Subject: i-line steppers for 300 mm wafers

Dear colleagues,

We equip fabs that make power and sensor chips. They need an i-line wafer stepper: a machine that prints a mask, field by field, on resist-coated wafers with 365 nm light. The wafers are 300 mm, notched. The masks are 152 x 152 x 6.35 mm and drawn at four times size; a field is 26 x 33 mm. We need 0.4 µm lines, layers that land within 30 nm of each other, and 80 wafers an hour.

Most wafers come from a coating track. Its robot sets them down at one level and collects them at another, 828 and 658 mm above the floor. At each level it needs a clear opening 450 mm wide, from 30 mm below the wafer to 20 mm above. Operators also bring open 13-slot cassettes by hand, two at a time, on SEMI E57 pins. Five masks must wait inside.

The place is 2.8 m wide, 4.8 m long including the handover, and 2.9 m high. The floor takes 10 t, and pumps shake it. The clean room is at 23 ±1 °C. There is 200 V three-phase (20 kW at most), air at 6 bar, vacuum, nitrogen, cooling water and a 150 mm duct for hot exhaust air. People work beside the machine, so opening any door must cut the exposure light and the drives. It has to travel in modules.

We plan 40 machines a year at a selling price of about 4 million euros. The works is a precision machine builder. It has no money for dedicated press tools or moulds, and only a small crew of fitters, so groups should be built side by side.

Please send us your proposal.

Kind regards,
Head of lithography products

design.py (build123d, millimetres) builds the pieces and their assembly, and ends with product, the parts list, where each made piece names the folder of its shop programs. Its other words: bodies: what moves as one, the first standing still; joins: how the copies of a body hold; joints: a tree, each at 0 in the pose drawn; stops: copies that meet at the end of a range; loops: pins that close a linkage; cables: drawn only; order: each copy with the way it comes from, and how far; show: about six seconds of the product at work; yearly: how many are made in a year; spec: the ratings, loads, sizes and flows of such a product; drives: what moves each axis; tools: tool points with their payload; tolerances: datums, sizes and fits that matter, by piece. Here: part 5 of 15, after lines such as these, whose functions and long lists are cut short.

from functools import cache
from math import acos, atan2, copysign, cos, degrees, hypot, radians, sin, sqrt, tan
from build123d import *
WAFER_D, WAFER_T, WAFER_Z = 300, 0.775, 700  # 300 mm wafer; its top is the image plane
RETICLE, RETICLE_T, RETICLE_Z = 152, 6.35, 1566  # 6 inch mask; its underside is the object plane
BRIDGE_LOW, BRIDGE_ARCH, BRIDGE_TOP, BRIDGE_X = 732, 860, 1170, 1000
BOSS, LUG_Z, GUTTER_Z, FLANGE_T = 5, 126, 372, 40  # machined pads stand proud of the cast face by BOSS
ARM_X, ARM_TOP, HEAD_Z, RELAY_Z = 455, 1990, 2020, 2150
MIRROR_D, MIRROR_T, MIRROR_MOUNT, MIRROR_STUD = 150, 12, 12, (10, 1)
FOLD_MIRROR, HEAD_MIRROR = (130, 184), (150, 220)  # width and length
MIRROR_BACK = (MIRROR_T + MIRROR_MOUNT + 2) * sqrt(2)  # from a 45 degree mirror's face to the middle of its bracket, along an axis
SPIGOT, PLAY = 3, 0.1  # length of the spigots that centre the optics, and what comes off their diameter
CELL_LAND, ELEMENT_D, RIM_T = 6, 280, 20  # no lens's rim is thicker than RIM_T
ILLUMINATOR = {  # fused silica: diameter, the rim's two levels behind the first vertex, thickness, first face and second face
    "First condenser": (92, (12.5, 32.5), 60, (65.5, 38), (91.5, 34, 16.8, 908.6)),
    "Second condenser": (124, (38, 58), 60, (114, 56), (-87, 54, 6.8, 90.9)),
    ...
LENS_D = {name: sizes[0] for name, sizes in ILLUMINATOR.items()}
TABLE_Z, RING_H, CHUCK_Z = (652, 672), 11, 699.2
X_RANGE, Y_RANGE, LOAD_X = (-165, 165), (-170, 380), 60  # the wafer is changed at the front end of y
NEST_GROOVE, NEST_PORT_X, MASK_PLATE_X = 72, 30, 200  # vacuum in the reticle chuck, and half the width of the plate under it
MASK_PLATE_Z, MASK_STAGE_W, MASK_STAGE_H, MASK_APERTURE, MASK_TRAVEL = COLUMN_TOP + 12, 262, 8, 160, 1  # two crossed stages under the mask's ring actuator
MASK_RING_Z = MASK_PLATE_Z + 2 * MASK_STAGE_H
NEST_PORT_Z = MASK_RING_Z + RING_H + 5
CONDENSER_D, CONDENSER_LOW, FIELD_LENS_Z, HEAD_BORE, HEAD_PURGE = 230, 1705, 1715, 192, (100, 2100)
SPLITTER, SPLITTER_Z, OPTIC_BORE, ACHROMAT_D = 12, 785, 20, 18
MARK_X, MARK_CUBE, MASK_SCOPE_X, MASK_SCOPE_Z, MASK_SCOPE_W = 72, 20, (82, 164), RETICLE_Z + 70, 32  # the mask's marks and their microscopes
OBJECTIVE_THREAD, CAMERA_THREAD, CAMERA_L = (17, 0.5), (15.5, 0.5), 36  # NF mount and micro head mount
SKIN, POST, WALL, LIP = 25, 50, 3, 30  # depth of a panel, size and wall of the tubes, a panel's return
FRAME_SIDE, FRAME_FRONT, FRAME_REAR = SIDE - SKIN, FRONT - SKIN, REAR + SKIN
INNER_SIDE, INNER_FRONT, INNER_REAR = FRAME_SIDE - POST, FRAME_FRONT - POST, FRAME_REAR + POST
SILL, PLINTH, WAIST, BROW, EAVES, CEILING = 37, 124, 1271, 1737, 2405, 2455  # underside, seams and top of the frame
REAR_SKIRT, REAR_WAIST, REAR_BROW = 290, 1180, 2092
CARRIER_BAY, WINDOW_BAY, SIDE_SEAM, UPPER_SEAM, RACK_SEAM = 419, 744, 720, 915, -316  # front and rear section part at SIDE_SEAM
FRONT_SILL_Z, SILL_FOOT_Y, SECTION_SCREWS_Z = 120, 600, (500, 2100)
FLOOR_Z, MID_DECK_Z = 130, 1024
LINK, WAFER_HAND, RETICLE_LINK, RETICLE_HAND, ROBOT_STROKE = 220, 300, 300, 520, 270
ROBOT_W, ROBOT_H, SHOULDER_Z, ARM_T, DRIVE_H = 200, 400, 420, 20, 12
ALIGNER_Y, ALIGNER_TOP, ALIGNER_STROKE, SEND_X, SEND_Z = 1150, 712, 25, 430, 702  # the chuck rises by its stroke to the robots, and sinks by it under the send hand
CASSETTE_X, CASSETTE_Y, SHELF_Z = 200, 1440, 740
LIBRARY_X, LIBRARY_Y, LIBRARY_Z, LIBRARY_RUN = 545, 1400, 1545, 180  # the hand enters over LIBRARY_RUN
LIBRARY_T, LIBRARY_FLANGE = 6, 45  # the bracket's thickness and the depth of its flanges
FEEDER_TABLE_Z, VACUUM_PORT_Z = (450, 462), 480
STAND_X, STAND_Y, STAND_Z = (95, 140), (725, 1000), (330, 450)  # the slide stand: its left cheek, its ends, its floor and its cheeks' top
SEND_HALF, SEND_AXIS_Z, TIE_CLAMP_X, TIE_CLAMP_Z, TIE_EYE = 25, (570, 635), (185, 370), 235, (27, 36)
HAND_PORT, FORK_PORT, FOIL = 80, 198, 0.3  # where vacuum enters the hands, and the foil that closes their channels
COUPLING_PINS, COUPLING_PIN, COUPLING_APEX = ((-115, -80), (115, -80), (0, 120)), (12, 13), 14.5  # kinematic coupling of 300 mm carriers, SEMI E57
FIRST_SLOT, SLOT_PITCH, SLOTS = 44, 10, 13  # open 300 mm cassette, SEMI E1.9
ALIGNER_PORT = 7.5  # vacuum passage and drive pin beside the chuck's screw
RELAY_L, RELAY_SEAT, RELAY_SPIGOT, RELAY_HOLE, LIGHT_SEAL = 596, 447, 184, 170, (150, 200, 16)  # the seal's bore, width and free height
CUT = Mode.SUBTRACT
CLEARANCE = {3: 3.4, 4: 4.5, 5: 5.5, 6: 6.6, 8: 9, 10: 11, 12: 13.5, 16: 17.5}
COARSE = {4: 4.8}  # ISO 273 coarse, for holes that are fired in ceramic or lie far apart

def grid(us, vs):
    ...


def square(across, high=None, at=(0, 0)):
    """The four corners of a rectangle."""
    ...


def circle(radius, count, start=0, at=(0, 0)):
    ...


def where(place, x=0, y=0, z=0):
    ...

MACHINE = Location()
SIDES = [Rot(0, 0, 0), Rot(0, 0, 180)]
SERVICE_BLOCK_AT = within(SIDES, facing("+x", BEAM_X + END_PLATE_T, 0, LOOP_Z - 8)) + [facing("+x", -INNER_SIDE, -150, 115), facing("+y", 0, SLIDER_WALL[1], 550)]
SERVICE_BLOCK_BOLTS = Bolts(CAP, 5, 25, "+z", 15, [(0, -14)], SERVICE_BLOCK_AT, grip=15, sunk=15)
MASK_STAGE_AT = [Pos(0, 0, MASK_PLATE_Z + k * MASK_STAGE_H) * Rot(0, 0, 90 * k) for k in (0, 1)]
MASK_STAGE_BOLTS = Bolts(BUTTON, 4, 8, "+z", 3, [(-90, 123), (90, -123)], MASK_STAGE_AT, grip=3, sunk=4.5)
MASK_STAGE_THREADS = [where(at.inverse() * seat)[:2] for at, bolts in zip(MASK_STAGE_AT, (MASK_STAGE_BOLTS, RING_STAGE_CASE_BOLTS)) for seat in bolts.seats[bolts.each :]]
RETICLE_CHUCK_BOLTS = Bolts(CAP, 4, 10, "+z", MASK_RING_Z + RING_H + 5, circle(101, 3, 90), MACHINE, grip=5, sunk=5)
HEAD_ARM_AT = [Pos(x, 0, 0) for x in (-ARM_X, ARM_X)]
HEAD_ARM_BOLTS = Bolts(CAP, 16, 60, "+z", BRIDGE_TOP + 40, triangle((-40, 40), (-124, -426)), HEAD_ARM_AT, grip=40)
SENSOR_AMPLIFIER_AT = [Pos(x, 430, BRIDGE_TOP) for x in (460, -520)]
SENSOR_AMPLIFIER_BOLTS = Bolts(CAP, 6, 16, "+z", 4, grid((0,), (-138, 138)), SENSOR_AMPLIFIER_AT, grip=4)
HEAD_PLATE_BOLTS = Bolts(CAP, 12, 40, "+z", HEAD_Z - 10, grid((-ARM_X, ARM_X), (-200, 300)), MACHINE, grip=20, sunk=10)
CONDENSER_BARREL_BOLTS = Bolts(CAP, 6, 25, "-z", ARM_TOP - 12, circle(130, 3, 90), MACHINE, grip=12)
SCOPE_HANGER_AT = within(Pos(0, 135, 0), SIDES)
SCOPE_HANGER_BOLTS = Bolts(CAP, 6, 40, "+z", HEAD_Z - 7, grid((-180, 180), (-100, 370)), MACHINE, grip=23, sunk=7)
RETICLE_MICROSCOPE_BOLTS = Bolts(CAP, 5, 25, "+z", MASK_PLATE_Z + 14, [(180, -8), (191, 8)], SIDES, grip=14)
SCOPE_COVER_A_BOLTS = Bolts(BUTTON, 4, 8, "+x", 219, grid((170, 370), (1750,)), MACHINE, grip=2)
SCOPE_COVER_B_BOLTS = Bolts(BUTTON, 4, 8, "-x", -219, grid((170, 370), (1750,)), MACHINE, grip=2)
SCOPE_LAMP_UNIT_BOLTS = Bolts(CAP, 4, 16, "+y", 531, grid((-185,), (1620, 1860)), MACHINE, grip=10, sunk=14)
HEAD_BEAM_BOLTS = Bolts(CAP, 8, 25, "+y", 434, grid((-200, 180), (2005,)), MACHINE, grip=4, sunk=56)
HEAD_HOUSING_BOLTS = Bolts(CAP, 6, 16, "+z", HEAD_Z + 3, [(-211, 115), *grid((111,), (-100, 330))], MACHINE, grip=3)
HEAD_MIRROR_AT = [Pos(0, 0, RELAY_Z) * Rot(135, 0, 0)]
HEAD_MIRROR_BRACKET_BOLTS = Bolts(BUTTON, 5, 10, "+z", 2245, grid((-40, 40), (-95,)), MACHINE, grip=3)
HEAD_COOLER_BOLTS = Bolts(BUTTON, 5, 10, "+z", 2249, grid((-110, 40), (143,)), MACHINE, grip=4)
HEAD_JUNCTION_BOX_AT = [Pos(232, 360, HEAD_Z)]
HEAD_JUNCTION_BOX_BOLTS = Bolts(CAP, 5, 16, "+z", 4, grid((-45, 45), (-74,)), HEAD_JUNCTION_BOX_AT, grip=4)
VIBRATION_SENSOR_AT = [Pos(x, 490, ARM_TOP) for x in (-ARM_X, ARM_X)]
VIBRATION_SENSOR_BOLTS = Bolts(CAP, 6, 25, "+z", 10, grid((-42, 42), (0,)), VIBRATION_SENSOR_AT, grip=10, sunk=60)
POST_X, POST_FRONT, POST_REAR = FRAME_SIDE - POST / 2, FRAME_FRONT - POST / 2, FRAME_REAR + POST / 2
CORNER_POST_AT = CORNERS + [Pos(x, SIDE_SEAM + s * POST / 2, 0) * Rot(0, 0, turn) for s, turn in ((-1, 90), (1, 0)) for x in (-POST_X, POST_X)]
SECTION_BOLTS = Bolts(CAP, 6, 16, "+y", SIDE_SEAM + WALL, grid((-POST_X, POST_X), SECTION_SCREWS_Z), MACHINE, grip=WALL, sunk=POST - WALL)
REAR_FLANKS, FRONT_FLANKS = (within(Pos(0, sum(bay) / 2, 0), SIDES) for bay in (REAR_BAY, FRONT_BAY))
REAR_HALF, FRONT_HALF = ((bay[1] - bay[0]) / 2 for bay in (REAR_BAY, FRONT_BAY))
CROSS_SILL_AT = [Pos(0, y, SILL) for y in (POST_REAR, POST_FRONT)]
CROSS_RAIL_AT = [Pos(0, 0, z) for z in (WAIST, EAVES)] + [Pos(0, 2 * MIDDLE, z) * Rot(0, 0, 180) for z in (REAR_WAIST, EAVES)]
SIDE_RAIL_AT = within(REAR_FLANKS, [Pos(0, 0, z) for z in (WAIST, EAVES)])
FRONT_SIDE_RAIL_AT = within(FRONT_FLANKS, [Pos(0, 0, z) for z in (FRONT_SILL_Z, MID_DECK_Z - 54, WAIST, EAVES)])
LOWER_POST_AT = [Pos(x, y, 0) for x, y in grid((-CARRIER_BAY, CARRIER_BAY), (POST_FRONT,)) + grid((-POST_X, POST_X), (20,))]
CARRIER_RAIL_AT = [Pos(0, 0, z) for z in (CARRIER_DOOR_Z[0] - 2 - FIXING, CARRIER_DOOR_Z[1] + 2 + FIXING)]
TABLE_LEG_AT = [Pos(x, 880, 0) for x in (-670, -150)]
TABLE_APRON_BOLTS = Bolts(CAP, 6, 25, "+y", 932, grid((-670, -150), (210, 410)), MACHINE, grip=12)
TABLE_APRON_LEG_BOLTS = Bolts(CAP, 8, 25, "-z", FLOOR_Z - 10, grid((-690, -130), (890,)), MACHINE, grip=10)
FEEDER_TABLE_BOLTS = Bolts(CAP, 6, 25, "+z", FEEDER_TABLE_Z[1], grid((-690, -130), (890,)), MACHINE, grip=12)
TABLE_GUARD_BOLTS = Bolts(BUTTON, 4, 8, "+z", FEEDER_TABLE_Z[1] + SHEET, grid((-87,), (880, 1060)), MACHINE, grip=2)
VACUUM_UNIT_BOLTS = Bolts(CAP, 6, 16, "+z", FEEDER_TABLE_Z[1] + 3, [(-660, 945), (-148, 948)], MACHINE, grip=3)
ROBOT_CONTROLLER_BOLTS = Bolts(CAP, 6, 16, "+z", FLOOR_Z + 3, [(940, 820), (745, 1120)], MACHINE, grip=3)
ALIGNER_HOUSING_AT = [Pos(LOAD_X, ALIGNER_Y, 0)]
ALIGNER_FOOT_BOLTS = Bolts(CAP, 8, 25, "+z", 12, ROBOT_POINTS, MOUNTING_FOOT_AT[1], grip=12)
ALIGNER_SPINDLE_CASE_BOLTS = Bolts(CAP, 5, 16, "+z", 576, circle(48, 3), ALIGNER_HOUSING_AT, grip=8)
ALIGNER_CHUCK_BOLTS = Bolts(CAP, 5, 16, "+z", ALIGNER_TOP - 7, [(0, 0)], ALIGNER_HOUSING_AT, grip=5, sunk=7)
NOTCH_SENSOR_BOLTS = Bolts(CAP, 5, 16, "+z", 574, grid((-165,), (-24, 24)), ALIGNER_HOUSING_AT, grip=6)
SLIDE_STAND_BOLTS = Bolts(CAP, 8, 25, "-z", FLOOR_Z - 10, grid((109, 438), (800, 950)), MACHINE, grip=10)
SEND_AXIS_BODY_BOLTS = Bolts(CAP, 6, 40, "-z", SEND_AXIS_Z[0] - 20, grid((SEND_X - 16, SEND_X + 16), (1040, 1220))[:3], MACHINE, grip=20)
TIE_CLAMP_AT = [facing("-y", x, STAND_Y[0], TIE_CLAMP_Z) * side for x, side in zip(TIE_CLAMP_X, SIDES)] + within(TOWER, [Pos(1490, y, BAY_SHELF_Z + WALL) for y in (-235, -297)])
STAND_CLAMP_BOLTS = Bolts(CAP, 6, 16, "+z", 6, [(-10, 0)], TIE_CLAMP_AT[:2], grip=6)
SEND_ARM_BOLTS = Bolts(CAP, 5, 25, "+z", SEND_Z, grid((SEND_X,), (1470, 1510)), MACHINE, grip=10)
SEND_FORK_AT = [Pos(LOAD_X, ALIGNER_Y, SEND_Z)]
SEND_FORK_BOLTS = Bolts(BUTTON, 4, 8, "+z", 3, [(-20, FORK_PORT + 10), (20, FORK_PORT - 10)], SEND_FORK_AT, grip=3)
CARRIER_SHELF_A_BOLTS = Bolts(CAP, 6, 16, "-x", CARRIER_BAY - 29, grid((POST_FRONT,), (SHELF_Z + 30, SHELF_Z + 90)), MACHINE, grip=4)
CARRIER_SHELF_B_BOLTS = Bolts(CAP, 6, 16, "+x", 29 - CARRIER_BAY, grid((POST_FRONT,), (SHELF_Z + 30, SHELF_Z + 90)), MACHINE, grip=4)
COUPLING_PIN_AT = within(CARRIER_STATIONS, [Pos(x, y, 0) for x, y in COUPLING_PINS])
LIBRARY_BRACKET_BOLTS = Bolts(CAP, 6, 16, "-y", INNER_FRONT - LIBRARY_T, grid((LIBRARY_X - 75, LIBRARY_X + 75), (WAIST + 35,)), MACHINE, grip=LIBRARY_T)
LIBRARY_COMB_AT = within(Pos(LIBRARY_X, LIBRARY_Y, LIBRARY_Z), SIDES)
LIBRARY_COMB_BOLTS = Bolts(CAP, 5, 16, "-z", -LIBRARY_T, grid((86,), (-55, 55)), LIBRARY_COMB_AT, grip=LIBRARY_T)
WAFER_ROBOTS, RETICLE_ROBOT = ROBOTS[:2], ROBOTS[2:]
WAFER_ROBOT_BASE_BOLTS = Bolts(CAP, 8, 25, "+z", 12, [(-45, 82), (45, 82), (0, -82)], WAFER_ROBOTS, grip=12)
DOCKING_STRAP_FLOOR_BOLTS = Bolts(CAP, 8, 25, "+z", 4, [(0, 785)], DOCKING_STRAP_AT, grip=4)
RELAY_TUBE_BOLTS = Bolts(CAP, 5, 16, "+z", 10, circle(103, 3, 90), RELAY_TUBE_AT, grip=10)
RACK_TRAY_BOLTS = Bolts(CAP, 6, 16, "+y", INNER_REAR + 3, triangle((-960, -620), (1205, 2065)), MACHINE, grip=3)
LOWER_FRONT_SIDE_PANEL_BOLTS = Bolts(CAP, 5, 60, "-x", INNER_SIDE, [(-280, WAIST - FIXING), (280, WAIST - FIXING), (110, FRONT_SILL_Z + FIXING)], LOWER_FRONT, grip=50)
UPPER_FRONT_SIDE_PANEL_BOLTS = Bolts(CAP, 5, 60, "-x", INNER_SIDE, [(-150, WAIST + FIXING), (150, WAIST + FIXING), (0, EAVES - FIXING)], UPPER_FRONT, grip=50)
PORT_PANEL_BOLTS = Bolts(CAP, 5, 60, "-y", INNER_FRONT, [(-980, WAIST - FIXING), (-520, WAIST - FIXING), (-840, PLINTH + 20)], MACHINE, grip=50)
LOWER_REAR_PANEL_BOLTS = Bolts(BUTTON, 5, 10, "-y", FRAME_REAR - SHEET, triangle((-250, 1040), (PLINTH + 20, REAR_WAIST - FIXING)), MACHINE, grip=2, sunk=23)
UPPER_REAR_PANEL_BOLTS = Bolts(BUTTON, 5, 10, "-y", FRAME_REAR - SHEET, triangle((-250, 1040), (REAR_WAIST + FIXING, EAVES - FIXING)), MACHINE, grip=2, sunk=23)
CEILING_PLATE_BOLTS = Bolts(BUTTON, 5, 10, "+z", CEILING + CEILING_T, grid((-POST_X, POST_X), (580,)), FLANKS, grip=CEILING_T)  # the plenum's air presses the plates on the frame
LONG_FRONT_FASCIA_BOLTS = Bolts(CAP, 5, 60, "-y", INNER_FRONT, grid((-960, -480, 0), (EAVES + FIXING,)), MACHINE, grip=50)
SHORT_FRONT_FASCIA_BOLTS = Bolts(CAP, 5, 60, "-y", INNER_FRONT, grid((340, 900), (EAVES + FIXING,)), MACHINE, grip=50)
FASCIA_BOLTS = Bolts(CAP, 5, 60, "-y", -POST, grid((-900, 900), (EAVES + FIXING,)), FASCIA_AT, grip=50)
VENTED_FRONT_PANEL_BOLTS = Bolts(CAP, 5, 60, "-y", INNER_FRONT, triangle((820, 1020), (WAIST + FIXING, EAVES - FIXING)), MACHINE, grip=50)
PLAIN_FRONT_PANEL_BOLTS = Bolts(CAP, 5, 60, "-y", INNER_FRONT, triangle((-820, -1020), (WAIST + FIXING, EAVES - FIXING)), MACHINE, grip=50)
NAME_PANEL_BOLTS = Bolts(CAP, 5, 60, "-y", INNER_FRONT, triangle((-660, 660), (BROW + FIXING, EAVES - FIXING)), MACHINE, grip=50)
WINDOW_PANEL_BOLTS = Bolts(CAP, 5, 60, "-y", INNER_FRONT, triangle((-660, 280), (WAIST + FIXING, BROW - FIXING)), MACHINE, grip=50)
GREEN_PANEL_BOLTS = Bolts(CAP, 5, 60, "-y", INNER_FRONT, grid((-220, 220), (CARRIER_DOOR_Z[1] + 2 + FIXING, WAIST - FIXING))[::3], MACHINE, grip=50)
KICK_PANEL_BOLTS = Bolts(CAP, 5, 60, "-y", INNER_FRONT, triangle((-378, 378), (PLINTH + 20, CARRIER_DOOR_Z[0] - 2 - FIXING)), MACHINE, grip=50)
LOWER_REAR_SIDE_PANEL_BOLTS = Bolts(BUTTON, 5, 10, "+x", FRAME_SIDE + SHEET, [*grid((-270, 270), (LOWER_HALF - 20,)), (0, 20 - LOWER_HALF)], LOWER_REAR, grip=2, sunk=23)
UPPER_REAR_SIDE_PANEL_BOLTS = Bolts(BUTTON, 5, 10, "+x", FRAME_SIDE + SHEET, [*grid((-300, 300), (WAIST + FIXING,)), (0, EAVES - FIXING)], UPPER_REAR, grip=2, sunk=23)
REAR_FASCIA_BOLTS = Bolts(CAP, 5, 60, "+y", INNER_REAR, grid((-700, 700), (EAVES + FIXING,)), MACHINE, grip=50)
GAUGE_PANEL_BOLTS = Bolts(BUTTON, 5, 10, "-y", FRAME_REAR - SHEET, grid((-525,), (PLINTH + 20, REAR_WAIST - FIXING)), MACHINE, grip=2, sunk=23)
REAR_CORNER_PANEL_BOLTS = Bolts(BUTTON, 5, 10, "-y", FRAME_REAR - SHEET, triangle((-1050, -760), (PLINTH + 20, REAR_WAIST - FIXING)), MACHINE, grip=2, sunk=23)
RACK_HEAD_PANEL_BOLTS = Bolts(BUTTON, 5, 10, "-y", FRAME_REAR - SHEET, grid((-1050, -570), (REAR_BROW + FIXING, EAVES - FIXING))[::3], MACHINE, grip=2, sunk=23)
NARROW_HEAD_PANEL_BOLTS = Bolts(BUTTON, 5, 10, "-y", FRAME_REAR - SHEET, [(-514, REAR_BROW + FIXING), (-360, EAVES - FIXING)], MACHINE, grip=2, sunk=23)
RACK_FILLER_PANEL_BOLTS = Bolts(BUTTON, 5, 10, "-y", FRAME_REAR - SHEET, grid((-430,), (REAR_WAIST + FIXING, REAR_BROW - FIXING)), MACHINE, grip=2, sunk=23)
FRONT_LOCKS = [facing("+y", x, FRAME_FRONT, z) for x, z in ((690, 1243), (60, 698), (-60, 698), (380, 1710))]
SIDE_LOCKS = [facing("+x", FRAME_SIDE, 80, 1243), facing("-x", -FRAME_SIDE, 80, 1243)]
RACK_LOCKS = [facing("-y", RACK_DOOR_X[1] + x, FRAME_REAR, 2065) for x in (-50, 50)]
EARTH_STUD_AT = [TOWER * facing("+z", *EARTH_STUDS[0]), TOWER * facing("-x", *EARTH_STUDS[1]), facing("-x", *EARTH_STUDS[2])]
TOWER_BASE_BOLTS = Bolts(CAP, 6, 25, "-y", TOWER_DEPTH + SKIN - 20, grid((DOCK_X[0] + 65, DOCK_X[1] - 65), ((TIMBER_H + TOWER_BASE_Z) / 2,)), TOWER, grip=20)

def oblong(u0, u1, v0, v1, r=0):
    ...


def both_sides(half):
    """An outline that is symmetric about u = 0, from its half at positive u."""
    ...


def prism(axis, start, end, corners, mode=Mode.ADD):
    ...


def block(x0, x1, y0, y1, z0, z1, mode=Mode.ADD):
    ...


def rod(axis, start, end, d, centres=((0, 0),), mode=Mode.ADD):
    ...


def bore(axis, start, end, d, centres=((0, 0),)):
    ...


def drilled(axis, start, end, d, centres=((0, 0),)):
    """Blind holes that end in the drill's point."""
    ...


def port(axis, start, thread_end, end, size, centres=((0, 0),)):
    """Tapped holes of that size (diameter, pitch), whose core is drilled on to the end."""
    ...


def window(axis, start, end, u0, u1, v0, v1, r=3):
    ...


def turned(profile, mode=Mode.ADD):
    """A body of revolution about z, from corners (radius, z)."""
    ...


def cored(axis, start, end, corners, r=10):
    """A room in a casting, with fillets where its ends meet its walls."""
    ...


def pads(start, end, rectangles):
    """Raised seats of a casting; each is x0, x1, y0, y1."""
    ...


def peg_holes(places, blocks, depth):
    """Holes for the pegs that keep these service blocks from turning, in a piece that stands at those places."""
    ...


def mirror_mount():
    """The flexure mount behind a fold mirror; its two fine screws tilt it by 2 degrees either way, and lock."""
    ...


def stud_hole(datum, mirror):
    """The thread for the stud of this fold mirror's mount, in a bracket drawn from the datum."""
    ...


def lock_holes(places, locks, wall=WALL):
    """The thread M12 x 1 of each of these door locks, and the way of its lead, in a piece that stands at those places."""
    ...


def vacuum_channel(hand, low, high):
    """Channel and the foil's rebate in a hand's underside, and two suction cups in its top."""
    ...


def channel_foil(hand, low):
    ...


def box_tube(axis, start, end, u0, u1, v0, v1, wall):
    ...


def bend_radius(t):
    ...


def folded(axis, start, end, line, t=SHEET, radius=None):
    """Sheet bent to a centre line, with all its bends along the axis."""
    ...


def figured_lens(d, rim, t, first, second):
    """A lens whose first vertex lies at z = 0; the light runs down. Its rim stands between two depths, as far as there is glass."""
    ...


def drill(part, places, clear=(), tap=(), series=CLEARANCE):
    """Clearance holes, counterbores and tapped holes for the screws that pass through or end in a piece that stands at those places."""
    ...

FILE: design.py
@cache
def make_mask_stage_base():
    with BuildPart() as part:
        half, clear = MASK_STAGE_W / 2, MASK_APERTURE / 2
        prism("z", 0, MASK_STAGE_H - 0.5, oblong(-half, half, -half, half, 4))
        prism("x", -half, half, both_sides([(116.05, 1.5), (116.05, 4.05), (114.05, 4.05), (114.05, MASK_STAGE_H)]), CUT)
        window("z", 0, MASK_STAGE_H, -clear, clear, -clear, clear, 10)
        drill(part, MASK_STAGE_AT[0], clear=[MASK_STAGE_BOLTS])
    return part.part


@cache
def make_mask_stage_table():
    with BuildPart() as part:
        half, clear = MASK_STAGE_W / 2, MASK_APERTURE / 2
        prism("x", -half, half, both_sides([(116, 1.5), (116, 4), (114, 4), (114, MASK_STAGE_H)]))
        window("z", 0, MASK_STAGE_H, -clear, clear, -clear, clear, 10)
        bore("z", 0, MASK_STAGE_H, 4, MASK_STAGE_THREADS)
    return part.part


@cache
def make_reticle_chuck():
    # Mask nest 152: two vacuum lands and four ledges, with lips; the hand's tines pass between them
    with BuildPart() as part:
        low, nest = MASK_RING_Z + RING_H, RETICLE / 2 + 0.4
        rod("z", low, low + 10, 226)
        for s in (-1, 1):
            block(-55, 55, s * 69, s * 84, low + 10, RETICLE_Z)
            block(-55, 55, s * nest, s * 84, RETICLE_Z, RETICLE_Z + 3)
            window("z", RETICLE_Z - 0.5, RETICLE_Z, -45, 45, s * NEST_GROOVE - 1.5, s * NEST_GROOVE + 1.5, 1.5)
            bore("z", NEST_PORT_Z, RETICLE_Z, 2, [(NEST_PORT_X, s * NEST_GROOVE)])
            bore("x", NEST_PORT_X - 3, 113, 4, [(s * NEST_GROOVE, NEST_PORT_Z)])  # the vacuum tube is bonded in
            block(s * nest, s * 84, -50, 50, low + 10, RETICLE_Z + 3)
            for t in (-1, 1):
                block(s * MARK_X, s * nest, t * 8, t * 50, low + 10, RETICLE_Z)
        window("z", low, RETICLE_Z, -56, 56, -69, 69, 4)
        bore("z", low, low + 10, 6, circle(MARK_X, 2))  # under the marks
        drill(part, MACHINE, clear=[RETICLE_CHUCK_BOLTS], series=COARSE)
    return part.part


@cache
def make_reticle():
    with BuildPart() as part:
        block(-RETICLE / 2, RETICLE / 2, -RETICLE / 2, RETICLE / 2, RETICLE_Z, RETICLE_Z + RETICLE_T)
    return part.part


@cache
def head_arm_casting():
    # Hollow cantilever from the rear of the bridge
    with BuildPart() as part:
        foot, top = BRIDGE_TOP + FLANGE_T, ARM_TOP - BOSS
        prism("x", -70, 70, [(-450, BRIDGE_TOP), (-100, BRIDGE_TOP), (-100, foot), (-150, foot, 10), (-150, 1700, 60), (540, 1905, 10), (540, top), (-400, top, 40), (-400, foot, 10), (-450, foot)])
        pads(top, ARM_TOP, [(-60, 60, y - 48, y + 48) for y in (-200, 300, 490)])
        cored("x", -54, 54, [(-384, BRIDGE_TOP - 40, 20), (-166, BRIDGE_TOP - 40, 20), (-166, 1712, 70), (520, 1917, 12), (520, 1958, 12), (-384, 1958, 30)], 8)
        bore("x", -70, 70, 100, [(-275, 1450), (-260, 1830), (60, 1870)])  # core and sling holes
    return part.part


@cache
def make_head_arm():
    with BuildPart() as part:
        add(head_arm_casting())
        drill(part, HEAD_ARM_AT, clear=[HEAD_ARM_BOLTS], tap=[HEAD_PLATE_BOLTS, VIBRATION_SENSOR_BOLTS])
    return part.part


@cache
def make_sensor_amplifier():
    # Case with a screwed lid, vents, two sockets and a gland; its heat sink stands at the side
    with BuildPart() as part:
        block(-80, 80, -150, 150, 0, 4)
        prism("z", 4, 290, oblong(-98, 98, -125, 125, 5))
        block(-62, -58, 122, 125, 4, 290, CUT)
        for k in range(6):
            block(98, 148, 52 + 13 * k, 56 + 13 * k, 115, 286)
        with Locations((123, 86.5, 200)), GridLocations(9, 0, 6, 1):
            Box(3, 75, 170)
        rod("y", 125, 127, 9, square(128, 256, (20, 147)))
        with Locations(*[(-79, 125, 170 + 12 * k) for k in range(9)]):
            Box(20, 6, 5, mode=CUT)
        for x in (-78, -36):
            prism("y", 125, 133, oblong(x - 12, x + 12, 36, 92, 3))
            window("y", 127, 133, x - 8, x + 8, 44, 84)
        rod("y", 125, 131, 34, [(50, 90)])
        bore("y", 125, 131, 20, [(50, 90)])
        drill(part, SENSOR_AMPLIFIER_AT, clear=[SENSOR_AMPLIFIER_BOLTS])
    return part.part

@cache
def make_head_plate():
    with BuildPart() as part:
        prism("z", ARM_TOP, HEAD_Z, oblong(-520, 520, -250, 430, 10))
        bore("z", ARM_TOP, HEAD_Z, HEAD_BORE)
        bore("z", ARM_TOP, ARM_TOP + SPIGOT + 1, CONDENSER_D)
        bore("z", ARM_TOP, HEAD_Z, 12, square(700, 400, (0, 60)))  # M12 for hoist rings
        drill(part, MACHINE, clear=[HEAD_PLATE_BOLTS, SCOPE_HANGER_BOLTS], tap=[CONDENSER_BARREL_BOLTS, HEAD_BEAM_BOLTS, HEAD_HOUSING_BOLTS, HEAD_JUNCTION_BOX_BOLTS])
    return part.part


@cache
def make_condenser_barrel():
    with BuildPart() as part:
        r, spigot, top = CONDENSER_D / 2, (CONDENSER_D - PLAY) / 2, ARM_TOP + SPIGOT
        outside = [(r, CONDENSER_LOW), (r, ARM_TOP - 12), (145, ARM_TOP - 12), (145, ARM_TOP), (spigot, ARM_TOP), (spigot, top - 1), (spigot - 1, top)]
        seat = LENS_D["Field lens"] / 2 + PLAY
        turned(outside + [(108, top), (108, FIELD_LENS_Z + RIM_T), (seat, FIELD_LENS_Z + 14), (seat, FIELD_LENS_Z), (102, FIELD_LENS_Z), (102, CONDENSER_LOW)])
        drill(part, MACHINE, clear=[CONDENSER_BARREL_BOLTS])
    return part.part


@cache
def make_silica_lens(name):
    # Condensers, relay lenses and field lens
    with BuildPart() as part:
        figured_lens(*ILLUMINATOR[name])
    return part.part


@cache
def make_scope_hanger():
    # Carries the microscopes' cover
    with BuildPart() as part:
        folded("y", -265, 265, [(215, 1650), (215, ARM_TOP - 2), (160, ARM_TOP - 2)], 4)
        drill(part, SCOPE_HANGER_AT, tap=[SCOPE_HANGER_BOLTS, SCOPE_COVER_A_BOLTS, SCOPE_COVER_B_BOLTS])
    return part.part


@cache
def make_reticle_microscope():
    # Exposure light falls through the cube on the mask's mark; the camera sees it over the stage's fiducial.
    # Its leg stands on the same plate as the mask's stage
    with BuildPart() as part:
        (near, far), half, axis, sole = MASK_SCOPE_X, MASK_SCOPE_W / 2, [(0, MASK_SCOPE_Z)], MASK_PLATE_Z
        under, top, foot = MASK_SCOPE_Z - half, MASK_SCOPE_Z + half, sole + RETICLE_MICROSCOPE_BOLTS.grip
        prism("y", -half, half, [(near, under), (far - 30, under, 9), (far - 30, sole), (MASK_PLATE_X, sole), (MASK_PLATE_X, foot), (far, foot, 9), (far, top), (near, top)])
        port("x", far, far - 6, near, CAMERA_THREAD, axis)
        drilled("x", near, near + 6, ACHROMAT_D, axis)
        drill(part, SIDES, clear=[RETICLE_MICROSCOPE_BOLTS])
    return part.part


@cache
def make_splitter_cube():
    with BuildPart() as part:
        Box(MARK_CUBE, MARK_CUBE, MARK_CUBE)
    return part.part


@cache
def make_scope_cover():
    with BuildPart() as part:
        folded("z", 1585, 1900, [(-218, 140), (-218, 520), (218, 520), (218, 140)])
        window("y", 515, 525, 85, 97, 1615, 1690)
        for z in range(1612, 1700, 12):
            window("y", 515, 525, -125, -90, z, z + 6, 2)
        drill(part, MACHINE, clear=[SCOPE_COVER_A_BOLTS, SCOPE_COVER_B_BOLTS], tap=[SCOPE_LAMP_UNIT_BOLTS])
    return part.part


@cache
def make_scope_lamp_unit():
    with BuildPart() as part:
        prism("y", 521, 545, oblong(-212, -158, 1590, 1950, 3))
        block(-200, -172, 545, 550, 1755, 1790)
        drill(part, MACHINE, clear=[SCOPE_LAMP_UNIT_BOLTS])
    return part.part


@cache
def make_head_beam():
    with BuildPart() as part:
        box_tube("x", -380, 380, 430, 490, 1905, 2025, 4)
        for x in (-305, 0, 270):
            bore("y", 486, 490, 22, circle(20, 4, 45, at=(x, 1980)))
        drill(part, MACHINE, clear=[HEAD_BEAM_BOLTS])
    return part.part


@cache
def make_head_housing():
    with BuildPart() as part:
        folded("y", -147, 397, [(-225, HEAD_Z + 1.5), (-188.5, HEAD_Z + 1.5), (-188.5, 2243.5), (88.5, 2243.5), (88.5, HEAD_Z + 1.5), (125, HEAD_Z + 1.5)], 3)
        bore("x", 87, 90, 28, [HEAD_PURGE])
        drill(part, MACHINE, clear=[HEAD_HOUSING_BOLTS, HEAD_MIRROR_BRACKET_BOLTS], tap=[HEAD_COOLER_BOLTS])
    return part.part


@cache
def make_head_end_plate():
    with BuildPart() as part:
        prism("y", 397, 400, oblong(-190, 90, HEAD_Z, 2245, 7))
    return part.part


@cache
def make_head_inlet_plate():
    with BuildPart() as part:
        prism("y", -153, -147, oblong(-190, 115, HEAD_Z, RELAY_Z + 115, 7))
        bore("y", -153, -147, RELAY_SPIGOT, [(0, RELAY_Z)])
        drill(part, MACHINE, tap=[RELAY_TUBE_BOLTS])
    return part.part


@cache
def make_head_mirror_bracket():
    with BuildPart() as part:
        folded("x", -60, 60, [(-110, 2240), (RELAY_Z + MIRROR_BACK - 2240, 2240), (70, RELAY_Z + MIRROR_BACK - 70)], 4)
        stud_hole(MACHINE, HEAD_MIRROR_AT[0])
        drill(part, MACHINE, tap=[HEAD_MIRROR_BRACKET_BOLTS])
    return part.part


@cache
def make_head_mirror():
    with BuildPart() as part:
        wide, long = HEAD_MIRROR
        prism("z", -MIRROR_T, 0, oblong(-wide / 2, wide / 2, -long / 2, long / 2, 12))
        mirror_mount()
    return part.part


@cache
def make_head_cooler():
    # Screwed filter lid, intake slots, pressure switch, and a flanged outlet with its clamp
    with BuildPart() as part:
        outlet = (330, 2330)
        block(-130, 60, 130, 370, 2245, 2249)
        prism("z", 2249, 2440, oblong(-130, 60, 160, 392, 5))
        prism("y", 392, 400, oblong(-122, 48, 2257, 2434, 4))
        rod("y", 400, 402, 9, square(146, 153, (-37, 2345)))
        for start, end, d in ((60, 68, 112), (68, 138, 80), (104, 118, 88), (138, 150, 46)):
            rod("x", start, end, d, [outlet])
        rod("x", 68, 72, 9, circle(49, 4, 45, outlet))
        block(104, 118, outlet[0] - 10, outlet[0] + 10, outlet[1] + 42, outlet[1] + 56)
        prism("x", 60, 84, oblong(340, 385, 2395, 2432, 4))
        with Locations(*[(-130, 276, 2290 + 14 * k) for k in range(9)]):
            Box(6, 170, 7, mode=CUT)
        drill(part, MACHINE, clear=[HEAD_COOLER_BOLTS])
    return part.part


@cache
def make_head_junction_box():
    # On its stand, with a screwed lid, three glands and two round sockets
    with BuildPart() as part:
        glands = grid((-62, -42), (90,))
        block(-60, 60, -85, 60, 0, 4)
        block(-50, 50, -50, 50, 4, 70)
        window("y", -50, 50, -38, 38, 14, 60, 5)
        prism("y", -60, 56, oblong(-82, 82, 70, 175, 5))
        prism("y", 56, 68, oblong(-85, 85, 67, 178, 8))
        bore("y", 64, 68, 9, square(150, 91, (0, 122.5)))
        for at in glands:
            prism("y", 68, 76, circle(9, 6, at=at))
        bore("y", 68, 76, 9, glands)
        prism("x", 82, 90, circle(18, 6, at=(0, 120)))
        bore("x", 82, 90, 24, [(0, 120)])
        for y in (-25, 20):
            rod("x", -104, -82, 26, [(y, 140)])
            bore("x", -104, -92, 18, [(y, 140)])
        drill(part, HEAD_JUNCTION_BOX_AT, clear=[HEAD_JUNCTION_BOX_BOLTS])
    return part.part


@cache
def make_vibration_sensor():
    with BuildPart() as part:
        prism("z", 0, 70, oblong(-55, 55, -45, 45, 5))
        drill(part, VIBRATION_SENSOR_AT, clear=[VIBRATION_SENSOR_BOLTS])
    return part.part


# ---------------------------------------------------------------- Pieces: chamber frame
@cache
def make_corner_post():
    # Each section has four. Where the sections meet, two are screwed face to face; the rear one is turned to show its threads
    with BuildPart() as part:
        box_tube("z", SILL, CEILING, -POST / 2, POST / 2, -POST / 2, POST / 2, WALL)
        drill(part, CORNER_POST_AT[4], tap=[SECTION_BOLTS])
        drill(part, CORNER_POST_AT[6], clear=[SECTION_BOLTS])
    return part.part


@cache
def make_cross_sill():
    with BuildPart() as part:
        box_tube("x", -INNER_SIDE, INNER_SIDE, -POST / 2, POST / 2, 0, 150, WALL)
        drill(part, CROSS_SILL_AT, clear=[KICK_PANEL_BOLTS, PORT_PANEL_BOLTS], tap=[GAUGE_PANEL_BOLTS, REAR_CORNER_PANEL_BOLTS, LOWER_REAR_PANEL_BOLTS, TOWER_BASE_BOLTS])
    return part.part


@cache
def make_side_sill():
    with BuildPart() as part:
        box_tube("y", -REAR_HALF, REAR_HALF, INNER_SIDE, FRAME_SIDE, SILL, SILL + 150, WALL)
        peg_holes(REAR_FLANKS[1], SERVICE_BLOCK_AT[2], WALL)
        drill(part, REAR_FLANKS, tap=[SERVICE_BLOCK_BOLTS, LOWER_REAR_SIDE_PANEL_BOLTS])
        bore("x", INNER_SIDE, INNER_SIDE + WALL, 6, [where(REAR_FLANKS[0].inverse() * EARTH_STUD_AT[2])[1:]])
        bore("z", SILL, SILL + WALL, CLEARANCE[16], [(POST_X, where(at.inverse(), y=SILL_FOOT_Y)[1]) for at in REAR_FLANKS])
    return part.part


@cache
def make_cross_rail():
    # Two in front and two at the rear, drilled in one jig
    with BuildPart() as part:
        box_tube("x", -INNER_SIDE, INNER_SIDE, INNER_FRONT, FRAME_FRONT, -50, 50, WALL)
        drill(part, CROSS_RAIL_AT[:2], clear=[LONG_FRONT_FASCIA_BOLTS, SHORT_FRONT_FASCIA_BOLTS, VENTED_FRONT_PANEL_BOLTS, PLAIN_FRONT_PANEL_BOLTS, NAME_PANEL_BOLTS, WINDOW_PANEL_BOLTS, GREEN_PANEL_BOLTS, PORT_PANEL_BOLTS], tap=[LIBRARY_BRACKET_BOLTS])
        drill(part, CROSS_RAIL_AT[2:], clear=[REAR_FASCIA_BOLTS], tap=[RACK_TRAY_BOLTS, LOWER_REAR_PANEL_BOLTS, UPPER_REAR_PANEL_BOLTS, GAUGE_PANEL_BOLTS, REAR_CORNER_PANEL_BOLTS, RACK_HEAD_PANEL_BOLTS, NARROW_HEAD_PANEL_BOLTS, RACK_FILLER_PANEL_BOLTS])
        lock_holes(CROSS_RAIL_AT[:1], FRONT_LOCKS)
    return part.part


@cache
def make_side_rail():
    with BuildPart() as part:
        box_tube("y", -REAR_HALF, REAR_HALF, INNER_SIDE, FRAME_SIDE, -50, 50, WALL)
        drill(part, SIDE_RAIL_AT, clear=[FASCIA_BOLTS], tap=[CEILING_PLATE_BOLTS, LOWER_REAR_SIDE_PANEL_BOLTS, UPPER_REAR_SIDE_PANEL_BOLTS])
        lock_holes(SIDE_RAIL_AT[::2], SIDE_LOCKS)
    return part.part


@cache
def make_panel_post():
    with BuildPart() as part:
        box_tube("z", SILL + 150, WAIST - 50, -POST / 2, POST / 2, -POST / 2, POST / 2, WALL)
        drill(part, LOWER_POST_AT, tap=[CARRIER_SHELF_A_BOLTS, CARRIER_SHELF_B_BOLTS])
    return part.part


@cache
def make_rack_lintel():
    with BuildPart() as part:
        box_tube("x", -INNER_SIDE, RACK_SEAM + POST / 2, FRAME_REAR, INNER_REAR, REAR_BROW - 50, REAR_BROW + 50, WALL)
        drill(part, MACHINE, tap=[RACK_TRAY_BOLTS, RACK_HEAD_PANEL_BOLTS, NARROW_HEAD_PANEL_BOLTS, RACK_FILLER_PANEL_BOLTS])
        lock_holes(2 * [MACHINE], RACK_LOCKS)
    return part.part


@cache
def make_rack_jamb():
    with BuildPart() as part:
        box_tube("z", REAR_WAIST + 50, REAR_BROW - 50, -POST / 2, POST / 2, FRAME_REAR, INNER_REAR, WALL)
    return part.part


@cache
def make_window_lintel():
    with BuildPart() as part:
        box_tube("x", POST / 2 - WINDOW_BAY, WINDOW_BAY - POST / 2, INNER_FRONT, FRAME_FRONT, BROW - 50, BROW + 50, WALL)
        drill(part, MACHINE, clear=[NAME_PANEL_BOLTS, WINDOW_PANEL_BOLTS])
        lock_holes([MACHINE], FRONT_LOCKS[3:])
    return part.part


@cache
def make_carrier_rail():
    with BuildPart() as part:
        box_tube("x", POST / 2 - CARRIER_BAY, CARRIER_BAY - POST / 2, INNER_FRONT, FRAME_FRONT, -POST / 2, POST, WALL)
        drill(part, CARRIER_RAIL_AT, clear=[GREEN_PANEL_BOLTS, KICK_PANEL_BOLTS])
        lock_holes(2 * CARRIER_RAIL_AT[:1], FRONT_LOCKS[1:])
    return part.part


@cache
def make_corner_trim():
    with BuildPart() as part:
        box_tube("z", SILL, EAVES, -SKIN / 2, SKIN / 2, -SKIN / 2, SKIN / 2, 1.5)
    return part.part


@cache
def make_cross_beam():
    # Two carry the feeder's floor, one the ceiling, and one halves the span of each roof sheet
    with BuildPart() as part:
        box_tube("x", -INNER_SIDE, INNER_SIDE, -POST / 2, POST / 2, -POST, 0, WALL)
    return part.part


@cache
def make_feeder_floor():
    with BuildPart() as part:
        prism("z", FLOOR_Z - 10, FLOOR_Z, oblong(-INNER_SIDE, INNER_SIDE, SIDE_SEAM, INNER_FRONT, 5))
        window("z", FLOOR_Z - 10, FLOOR_Z, -580, -360, 790, 960, 10)  # return air
        drill(part, MACHINE, clear=[TABLE_APRON_LEG_BOLTS, SLIDE_STAND_BOLTS], tap=[ROBOT_CONTROLLER_BOLTS, ALIGNER_FOOT_BOLTS, WAFER_ROBOT_BASE_BOLTS, DOCKING_STRAP_FLOOR_BOLTS])
    return part.part


@cache
def make_front_side_rail():
    # Four on each side of the front section: at the floor, under the mid deck, at the waist and at the eaves
    with BuildPart() as part:
        box_tube("y", -FRONT_HALF, FRONT_HALF, INNER_SIDE, FRAME_SIDE, -50, 50, WALL)
        drill(part, FRONT_SIDE_RAIL_AT, clear=[FASCIA_BOLTS, LOWER_FRONT_SIDE_PANEL_BOLTS, UPPER_FRONT_SIDE_PANEL_BOLTS], tap=[CEILING_PLATE_BOLTS, UPPER_REAR_SIDE_PANEL_BOLTS])
    return part.part


@cache
def make_foot_plate():
    with BuildPart() as part:
        prism("z", SILL - 12, SILL, oblong(-POST / 2, POST / 2, -POST / 2, POST / 2, WALL))
        bore("z", SILL - 12, SILL, 16)
    return part.part


# ---------------------------------------------------------------- Pieces: wafer feeder and reticle changer
@cache
def make_table_leg():
    with BuildPart() as part:
        prism("z", FLOOR_Z, 450, oblong(-40, 40, -40, 40, 3))
        window("z", FLOOR_Z, 450, -28, 28, -50, -30, 0)
        drill(part, TABLE_LEG_AT, tap=[TABLE_APRON_BOLTS, TABLE_APRON_LEG_BOLTS, FEEDER_TABLE_BOLTS])
    return part.part


@cache
def make_table_apron():
    # Ribbed stiffener between the legs
    with BuildPart() as part:
        prism("y", 920, 932, oblong(-710, -50, 170, 450, 3))
        for x, z in grid((-520, -300), (242, 378)):
            window("y", 920, 928, x - 105, x + 105, z - 63, z + 63, 6)
        drill(part, MACHINE, clear=[TABLE_APRON_BOLTS])
    return part.part


@cache
def make_feeder_table():
    with BuildPart() as part:
        prism("z", *FEEDER_TABLE_Z, oblong(-770, -50, 835, 1150, 5))
        drill(part, MACHINE, clear=[FEEDER_TABLE_BOLTS], tap=[TABLE_GUARD_BOLTS, VACUUM_UNIT_BOLTS])
    return part.part


@cache
def make_vacuum_unit():
    # The feeder's vacuum switches, their regulators and their terminal case, on one plate
    with BuildPart() as part:
        deck = FEEDER_TABLE_Z[1] + 3
        prism("z", FEEDER_TABLE_Z[1], deck, [(-680, 925, 8), (-400, 925), (-380, 905), (-130, 905, 8), (-130, 1110, 8), (-680, 1110, 8)])
        prism("z", deck, 555, oblong(-360, -136, 968, 1105, 4))
        block(-360, -136, 965, 972, deck, 572)
        for x in range(-330, -170, 48):
            rod("z", deck, deck + 18, 30, [(x, 935)])
            prism("z", deck + 18, deck + 34, circle(10, 6, at=(x, 935)))
        block(-660, -420, 990, 1090, deck, deck + 24)
        with Locations((-540, 1040, deck + 30)), GridLocations(28, 0, 8, 1):
            Box(22, 80, 12)
        rod("y", 972, 990, 12, grid(range(-638, -420, 28), (deck + 12,)))
        drill(part, MACHINE, clear=[VACUUM_UNIT_BOLTS])
    return part.part


@cache
def make_table_guard():
    with BuildPart() as part:
        folded("y", 845, 1095, [(-100, 463), (-52, 463), (-52, 535), (-72, 535)])
        drill(part, MACHINE, clear=[TABLE_GUARD_BOLTS])
    return part.part


@cache
def make_robot_controller():
    with BuildPart() as part:
        block(640, 1000, 810, 1130, FLOOR_Z, FLOOR_Z + 3)
        prism("y", 830, 1110, [(640, FLOOR_Z + 3), (1000, FLOOR_Z + 3), (1000, 468), (740, 468), (696, 512), (640, 512)])
        prism("z", 468, 474, oblong(752, 992, 840, 1100, 4))  # lid
        block(650, 990, 830, 836, 300, 385, CUT)  # connector strip
        for x in range(680, 960, 62):
            prism("y", 828, 836, oblong(x - 22, x + 22, 345, 373, 3))
            window("y", 828, 834, x - 18, x + 18, 350, 368)
        bore("y", 830, 833, 6, grid((*range(690, 790, 20), *range(860, 960, 20)), (430, 445)))  # vents
        drill(part, MACHINE, clear=[ROBOT_CONTROLLER_BOLTS])
    return part.part


@cache
def make_aligner_housing():
    with BuildPart() as part:
        box_tube("z", FLOOR_Z + 12, 560, -100, 100, -100, 100, 4)
        window("y", -101, -95, 10, 76, 474, 524)
    return part.part


@cache
def make_aligner_top():
    with BuildPart() as part:
        prism("z", 560, 568, oblong(-200, 100, -100, 100, 4))
        bore("z", 560, 568, 81)
        drill(part, ALIGNER_HOUSING_AT, tap=[ALIGNER_SPINDLE_CASE_BOLTS, NOTCH_SENSOR_BOLTS])
    return part.part


@cache
def make_aligner_spindle_case():
    with BuildPart() as part:
        turned([(0, 470), (40, 470), (40, 568), (55, 568), (55, 576), (40, 576), (40, 620), (25.05, 620), (25.05, 555 - ALIGNER_STROKE), (0, 555 - ALIGNER_STROKE)])
        drill(part, ALIGNER_HOUSING_AT, clear=[ALIGNER_SPINDLE_CASE_BOLTS])
    return part.part


@cache
def make_aligner_quill():
    with BuildPart() as part:
        turned([(0, 555), (25, 555), (25, 655), (10.05, 655), (10.05, 600), (0, 600)])
    return part.part


@cache
def make_aligner_shaft():
    with BuildPart() as part:
        rod("z", 600, ALIGNER_TOP - 12, 20)
        rod("z", ALIGNER_TOP - 12, ALIGNER_TOP - 9, 2, [(-ALIGNER_PORT, 0)])
        bore("z", 600, ALIGNER_TOP, 2.1, [(ALIGNER_PORT, 0)])
        drill(part, ALIGNER_HOUSING_AT, tap=[ALIGNER_CHUCK_BOLTS])
    return part.part


@cache
def make_aligner_chuck():
    # Vacuum pad with a sealing rim; its socket centres it on the shaft, whose pin drives it
    with BuildPart() as part:
        top, seat = ALIGNER_TOP, ALIGNER_TOP - 12
        turned([(0, seat), (10.05, seat), (10.05, seat - 4), (35, seat - 4), (35, top), (32, top), (32, top - 0.5), (0, top - 0.5)])
        bore("z", seat, top, 2.1, [(s * ALIGNER_PORT, 0) for s in (-1, 1)])
        drill(part, ALIGNER_HOUSING_AT, clear=[ALIGNER_CHUCK_BOLTS])
    return part.part


@cache
def make_notch_sensor():
    with BuildPart() as part:
        prism("y", -15, 15, [(-195, 568), (-135, 568), (-135, 685), (-165, 685), (-165, 750), (-135, 750), (-135, 775), (-195, 775)])
        block(-195, -135, -32, 32, 568, 574)
        drill(part, ALIGNER_HOUSING_AT, clear=[NOTCH_SENSOR_BOLTS])
    return part.part


@cache
def slide_stand_casting():
    # Its cheek carries the send axis
    with BuildPart() as part:
        (left, inner), (floor, rim), cheek, right, top = STAND_X, STAND_Z, SEND_X - SEND_HALF, SEND_X + SEND_HALF, SEND_AXIS_Z[0]
        room, back = (STAND_Y[0] + 15, STAND_Y[1] - 15), STAND_Y[1]
        prism("y", *STAND_Y, [(left, FLOOR_Z), (right, FLOOR_Z), (right, rim), (cheek, rim), (cheek, floor, 8), (inner, floor, 8), (inner, rim), (left, rim)])
        prism("x", cheek, right, [(800, rim), (back, rim), (back, top - 20), (1250, top - 20), (1250, top), (800, top)])
        prism("x", SEND_X - 6, SEND_X + 6, [(back, top - 20), (1250, top - 20), (1250, top - 30), (back, rim)])
        cored("z", FLOOR_Z - 20, floor - 15, oblong(inner, cheek, *room, 15))
        cored("x", left - 30, inner - 15, oblong(*room, FLOOR_Z + 20, rim - 15, 12), 5)
        cored("x", cheek + 15, right + 30, oblong(*room, FLOOR_Z + 20, rim - 15, 12), 5)
        cored("x", cheek + 15, right + 30, oblong(815, room[1], rim, top - 15, 12), 5)
    return part.part


@cache
def make_slide_stand():
    with BuildPart() as part:
        add(slide_stand_casting())
        bore("y", STAND_Y[0], STAND_Y[0] + 16, 10, [(110, 314), *grid((220, 320, 438), (295,))])  # M10 for lifting eyes
        bore("y", STAND_Y[0], STAND_Y[0] + 20, STAND_CLAMP_BOLTS.d, [(seat.position.X, seat.position.Z) for seat in STAND_CLAMP_BOLTS.seats])
        drill(part, MACHINE, clear=[SEND_AXIS_BODY_BOLTS], tap=[SLIDE_STAND_BOLTS])
    return part.part


@cache
def make_tie_clamp():
    # Red eye for a transport strap: two on the slide stand, two in the service bay
    with BuildPart() as part:
        folded("y", -30, 30, [(-30, 3), (TIE_EYE[0], 3), (TIE_EYE[0], 55)], 6)
        bore("x", TIE_EYE[0] - 3, TIE_EYE[0] + 3, 16, [(0, TIE_EYE[1])])
        drill(part, TIE_CLAMP_AT[0], clear=[STAND_CLAMP_BOLTS])
    return part.part


@cache
def make_send_axis_body():
    with BuildPart() as part:
        low, top = SEND_AXIS_Z
        block(SEND_X - SEND_HALF, SEND_X + SEND_HALF, 660, 1540, low, top)
        block(SEND_X - 10.05, SEND_X + 10.05, 680, 1530, top - 25, top, CUT)
        block(SEND_X - 20.05, SEND_X + 20.05, 680, 1530, top - 25, top - 9.95, CUT)
        block(SEND_X + SEND_HALF - 3, SEND_X + SEND_HALF, 680, 1530, low + 24, low + 36, CUT)
        drill(part, MACHINE, tap=[SEND_AXIS_BODY_BOLTS])
    return part.part


@cache
def make_send_axis_carriage():
    with BuildPart() as part:
        top = SEND_AXIS_Z[1]
        prism("y", 1450, 1530, [(SEND_X + x, z) for x, z in both_sides([(20, top - 25), (20, top - 10), (10, top - 10), (10, SEND_Z - 32), (28, SEND_Z - 32), (28, SEND_Z - 10)])])
        drill(part, MACHINE, tap=[SEND_ARM_BOLTS])
    return part.part


@cache
def make_send_arm():
    with BuildPart() as part:
        port, edge = ALIGNER_Y + FORK_PORT, LOAD_X - 40
        prism("z", SEND_Z - 10, SEND_Z, [(SEND_X + 28, 1530, 4), (SEND_X - 60, 1530, 20), (edge, 1380, 10), (edge, 1320, 4), (LOAD_X + 60, 1320, 20), (SEND_X + 28, 1450, 4)])
        bore("x", edge, edge + 7, 5, [(port, SEND_Z - 5)])
        drilled("x", edge, LOAD_X + 2, 4.2, [(port, SEND_Z - 5)])
        bore("z", SEND_Z - 5, SEND_Z, 2.5, [(LOAD_X, port)])
        drill(part, MACHINE, clear=[SEND_ARM_BOLTS], tap=[SEND_FORK_BOLTS])
    return part.part

@cache
def make_send_fork():
    # Passes round the aligner's chuck and the stage's lift pins
    with BuildPart() as part:
        prism("z", 0, 3, both_sides([(45, 60, 35), (45, -90, 8), (70, -90, 8), (70, 110, 30), (40, 170, 20), (40, 225, 4)]))
        vacuum_channel("send", 0, 3)
        drill(part, SEND_FORK_AT, clear=[SEND_FORK_BOLTS])
    return part.part


@cache
def make_send_fork_foil():
    with BuildPart() as part:
        channel_foil("send", 0)
    return part.part


@cache
def make_carrier_shelf():
    with BuildPart() as part:
        x = CARRIER_BAY - POST / 2 - 2
        folded("y", 1310, FRAME_FRONT - 3, [(-x, SHELF_Z + 110), (-x, SHELF_Z - 2), (x, SHELF_Z - 2), (x, SHELF_Z + 110)], 4)
        bore("z", SHELF_Z - 4, SHELF_Z, 6, [where(at)[:2] for at in COUPLING_PIN_AT])
        drill(part, MACHINE, clear=[CARRIER_SHELF_A_BOLTS, CARRIER_SHELF_B_BOLTS])
    return part.part


@cache
def make_coupling_pin():
    # Kinematic coupling pin to SEMI E57; it bears in the carrier's groove at 45 degrees
    with BuildPart() as part:
        r, high = COUPLING_PIN[0] / 2, COUPLING_PIN[1]
        turned([(0, -6), (3, -6), (3, 0), (r, 0), (r, COUPLING_APEX - r, 4), (COUPLING_APEX - high, high, 2), (0, high)])
    return part.part


@cache
def make_wafer_cassette():
    # Three radial V grooves set it on the pins, and the wafers stop against its slanted back walls
    with BuildPart() as part:
        top, vee, r = FIRST_SLOT + SLOTS * SLOT_PITCH, COUPLING_APEX * sqrt(2), WAFER_D / 2 + 1.2
        block(-165, 165, -120, 135, 2, top + 8)
        prism("z", 24, top, both_sides([(r, -120), (r, r * (sqrt(2) - 1)), (90, r * sqrt(2) - 90), (90, 135)]), CUT)
        with Locations(*[(x, -10, FIRST_SLOT - 1 + SLOT_PITCH * k) for x in (-141, 141) for k in range(SLOTS)]):
            Box(22, 200, 2)
        with Locations(*[Pos(x, y, 0) * Rot(0, 0, degrees(atan2(y, x))) * Rot(45, 0, 0) for x, y in COUPLING_PINS]):
            Box(60, vee, vee, mode=CUT)
    return part.part


@cache
def make_library_bracket():
    # Upright and shelf are channels, so the full library sags by little more than 0.1
    with BuildPart() as part:
        t, corner, low, end = LIBRARY_T, LIBRARY_T + bend_radius(LIBRARY_T), WAIST - 40, LIBRARY_Y - 85
        back, top, edge, under = INNER_FRONT - t / 2, LIBRARY_Z - t / 2, INNER_FRONT - LIBRARY_FLANGE, LIBRARY_Z - LIBRARY_FLANGE
        web = (LIBRARY_X - 105, LIBRARY_X + 105)
        left, right = web[0] - corner + t / 2, web[1] + corner - t / 2
        folded("x", *web, [(back, low), (back, top), (end, top)], t)
        folded("z", low, LIBRARY_Z - corner, [(left, edge), (left, back), (right, back), (right, edge)], t)
        folded("y", end, edge - 1, [(left, under), (left, top), (right, top), (right, under)], t)
        drill(part, MACHINE, clear=[LIBRARY_BRACKET_BOLTS, LIBRARY_COMB_BOLTS])
    return part.part


@cache
def make_library_comb():
    # Six shelves that take 152 masks by their edges, with a lip at each end
    with BuildPart() as part:
        block(72, 95, -85, 85, 0, 190)
        for k in range(6):
            shelf = 25 + 27 * k
            window("x", 72, RETICLE / 2 + 0.5, -81, 81, shelf, shelf + 20, 4.5)
            block(72, RETICLE / 2 + 0.5, -85, 85, shelf + 2, shelf + 20, CUT)
        drill(part, LIBRARY_COMB_AT, tap=[LIBRARY_COMB_BOLTS])
    return part.part


@cache
def make_wafer_robot_base():
    # Foot, the lift's tube, motor case, waist and head
    with BuildPart() as part:
        prism("z", 0, 12, oblong(-65, 65, -95, 95, 8))
        rod("z", 12, 210, 84)
        prism("z", 210, 300, oblong(-50, 56, -56, 56, 6))
        prism("z", 300, 330, oblong(-46, 46, -46, 46, 6))
        prism("z", 330, ROBOT_H, oblong(-65, 65, -65, 65, 6))
        block(30, 65, -59, 59, 308, 330)
        rod("z", ROBOT_H, ROBOT_H + 8, 92)
        bore("z", 24, SHOULDER_Z, 70.1)
        drill(part, WAFER_ROBOTS, clear=[WAFER_ROBOT_BASE_BOLTS])
    return part.part


@cache
def make_wafer_robot_column():
    with BuildPart() as part:
        turned([(0, 24), (35, 24), (35, SHOULDER_Z + 10), (24.05, SHOULDER_Z + 10), (24.05, SHOULDER_Z - 4), (0, SHOULDER_Z - 4)])
    return part.part


@cache
def make_wafer_robot_link():
    with BuildPart() as part:
        prism("z", 0, ARM_T + 10, oblong(-42, LINK + 42, -42, 42, 42))
        rod("z", -16, 0, 48)
        bore("z", ARM_T - 4, ARM_T + 10, 48.1, [(LINK, 0)])
    return part.part
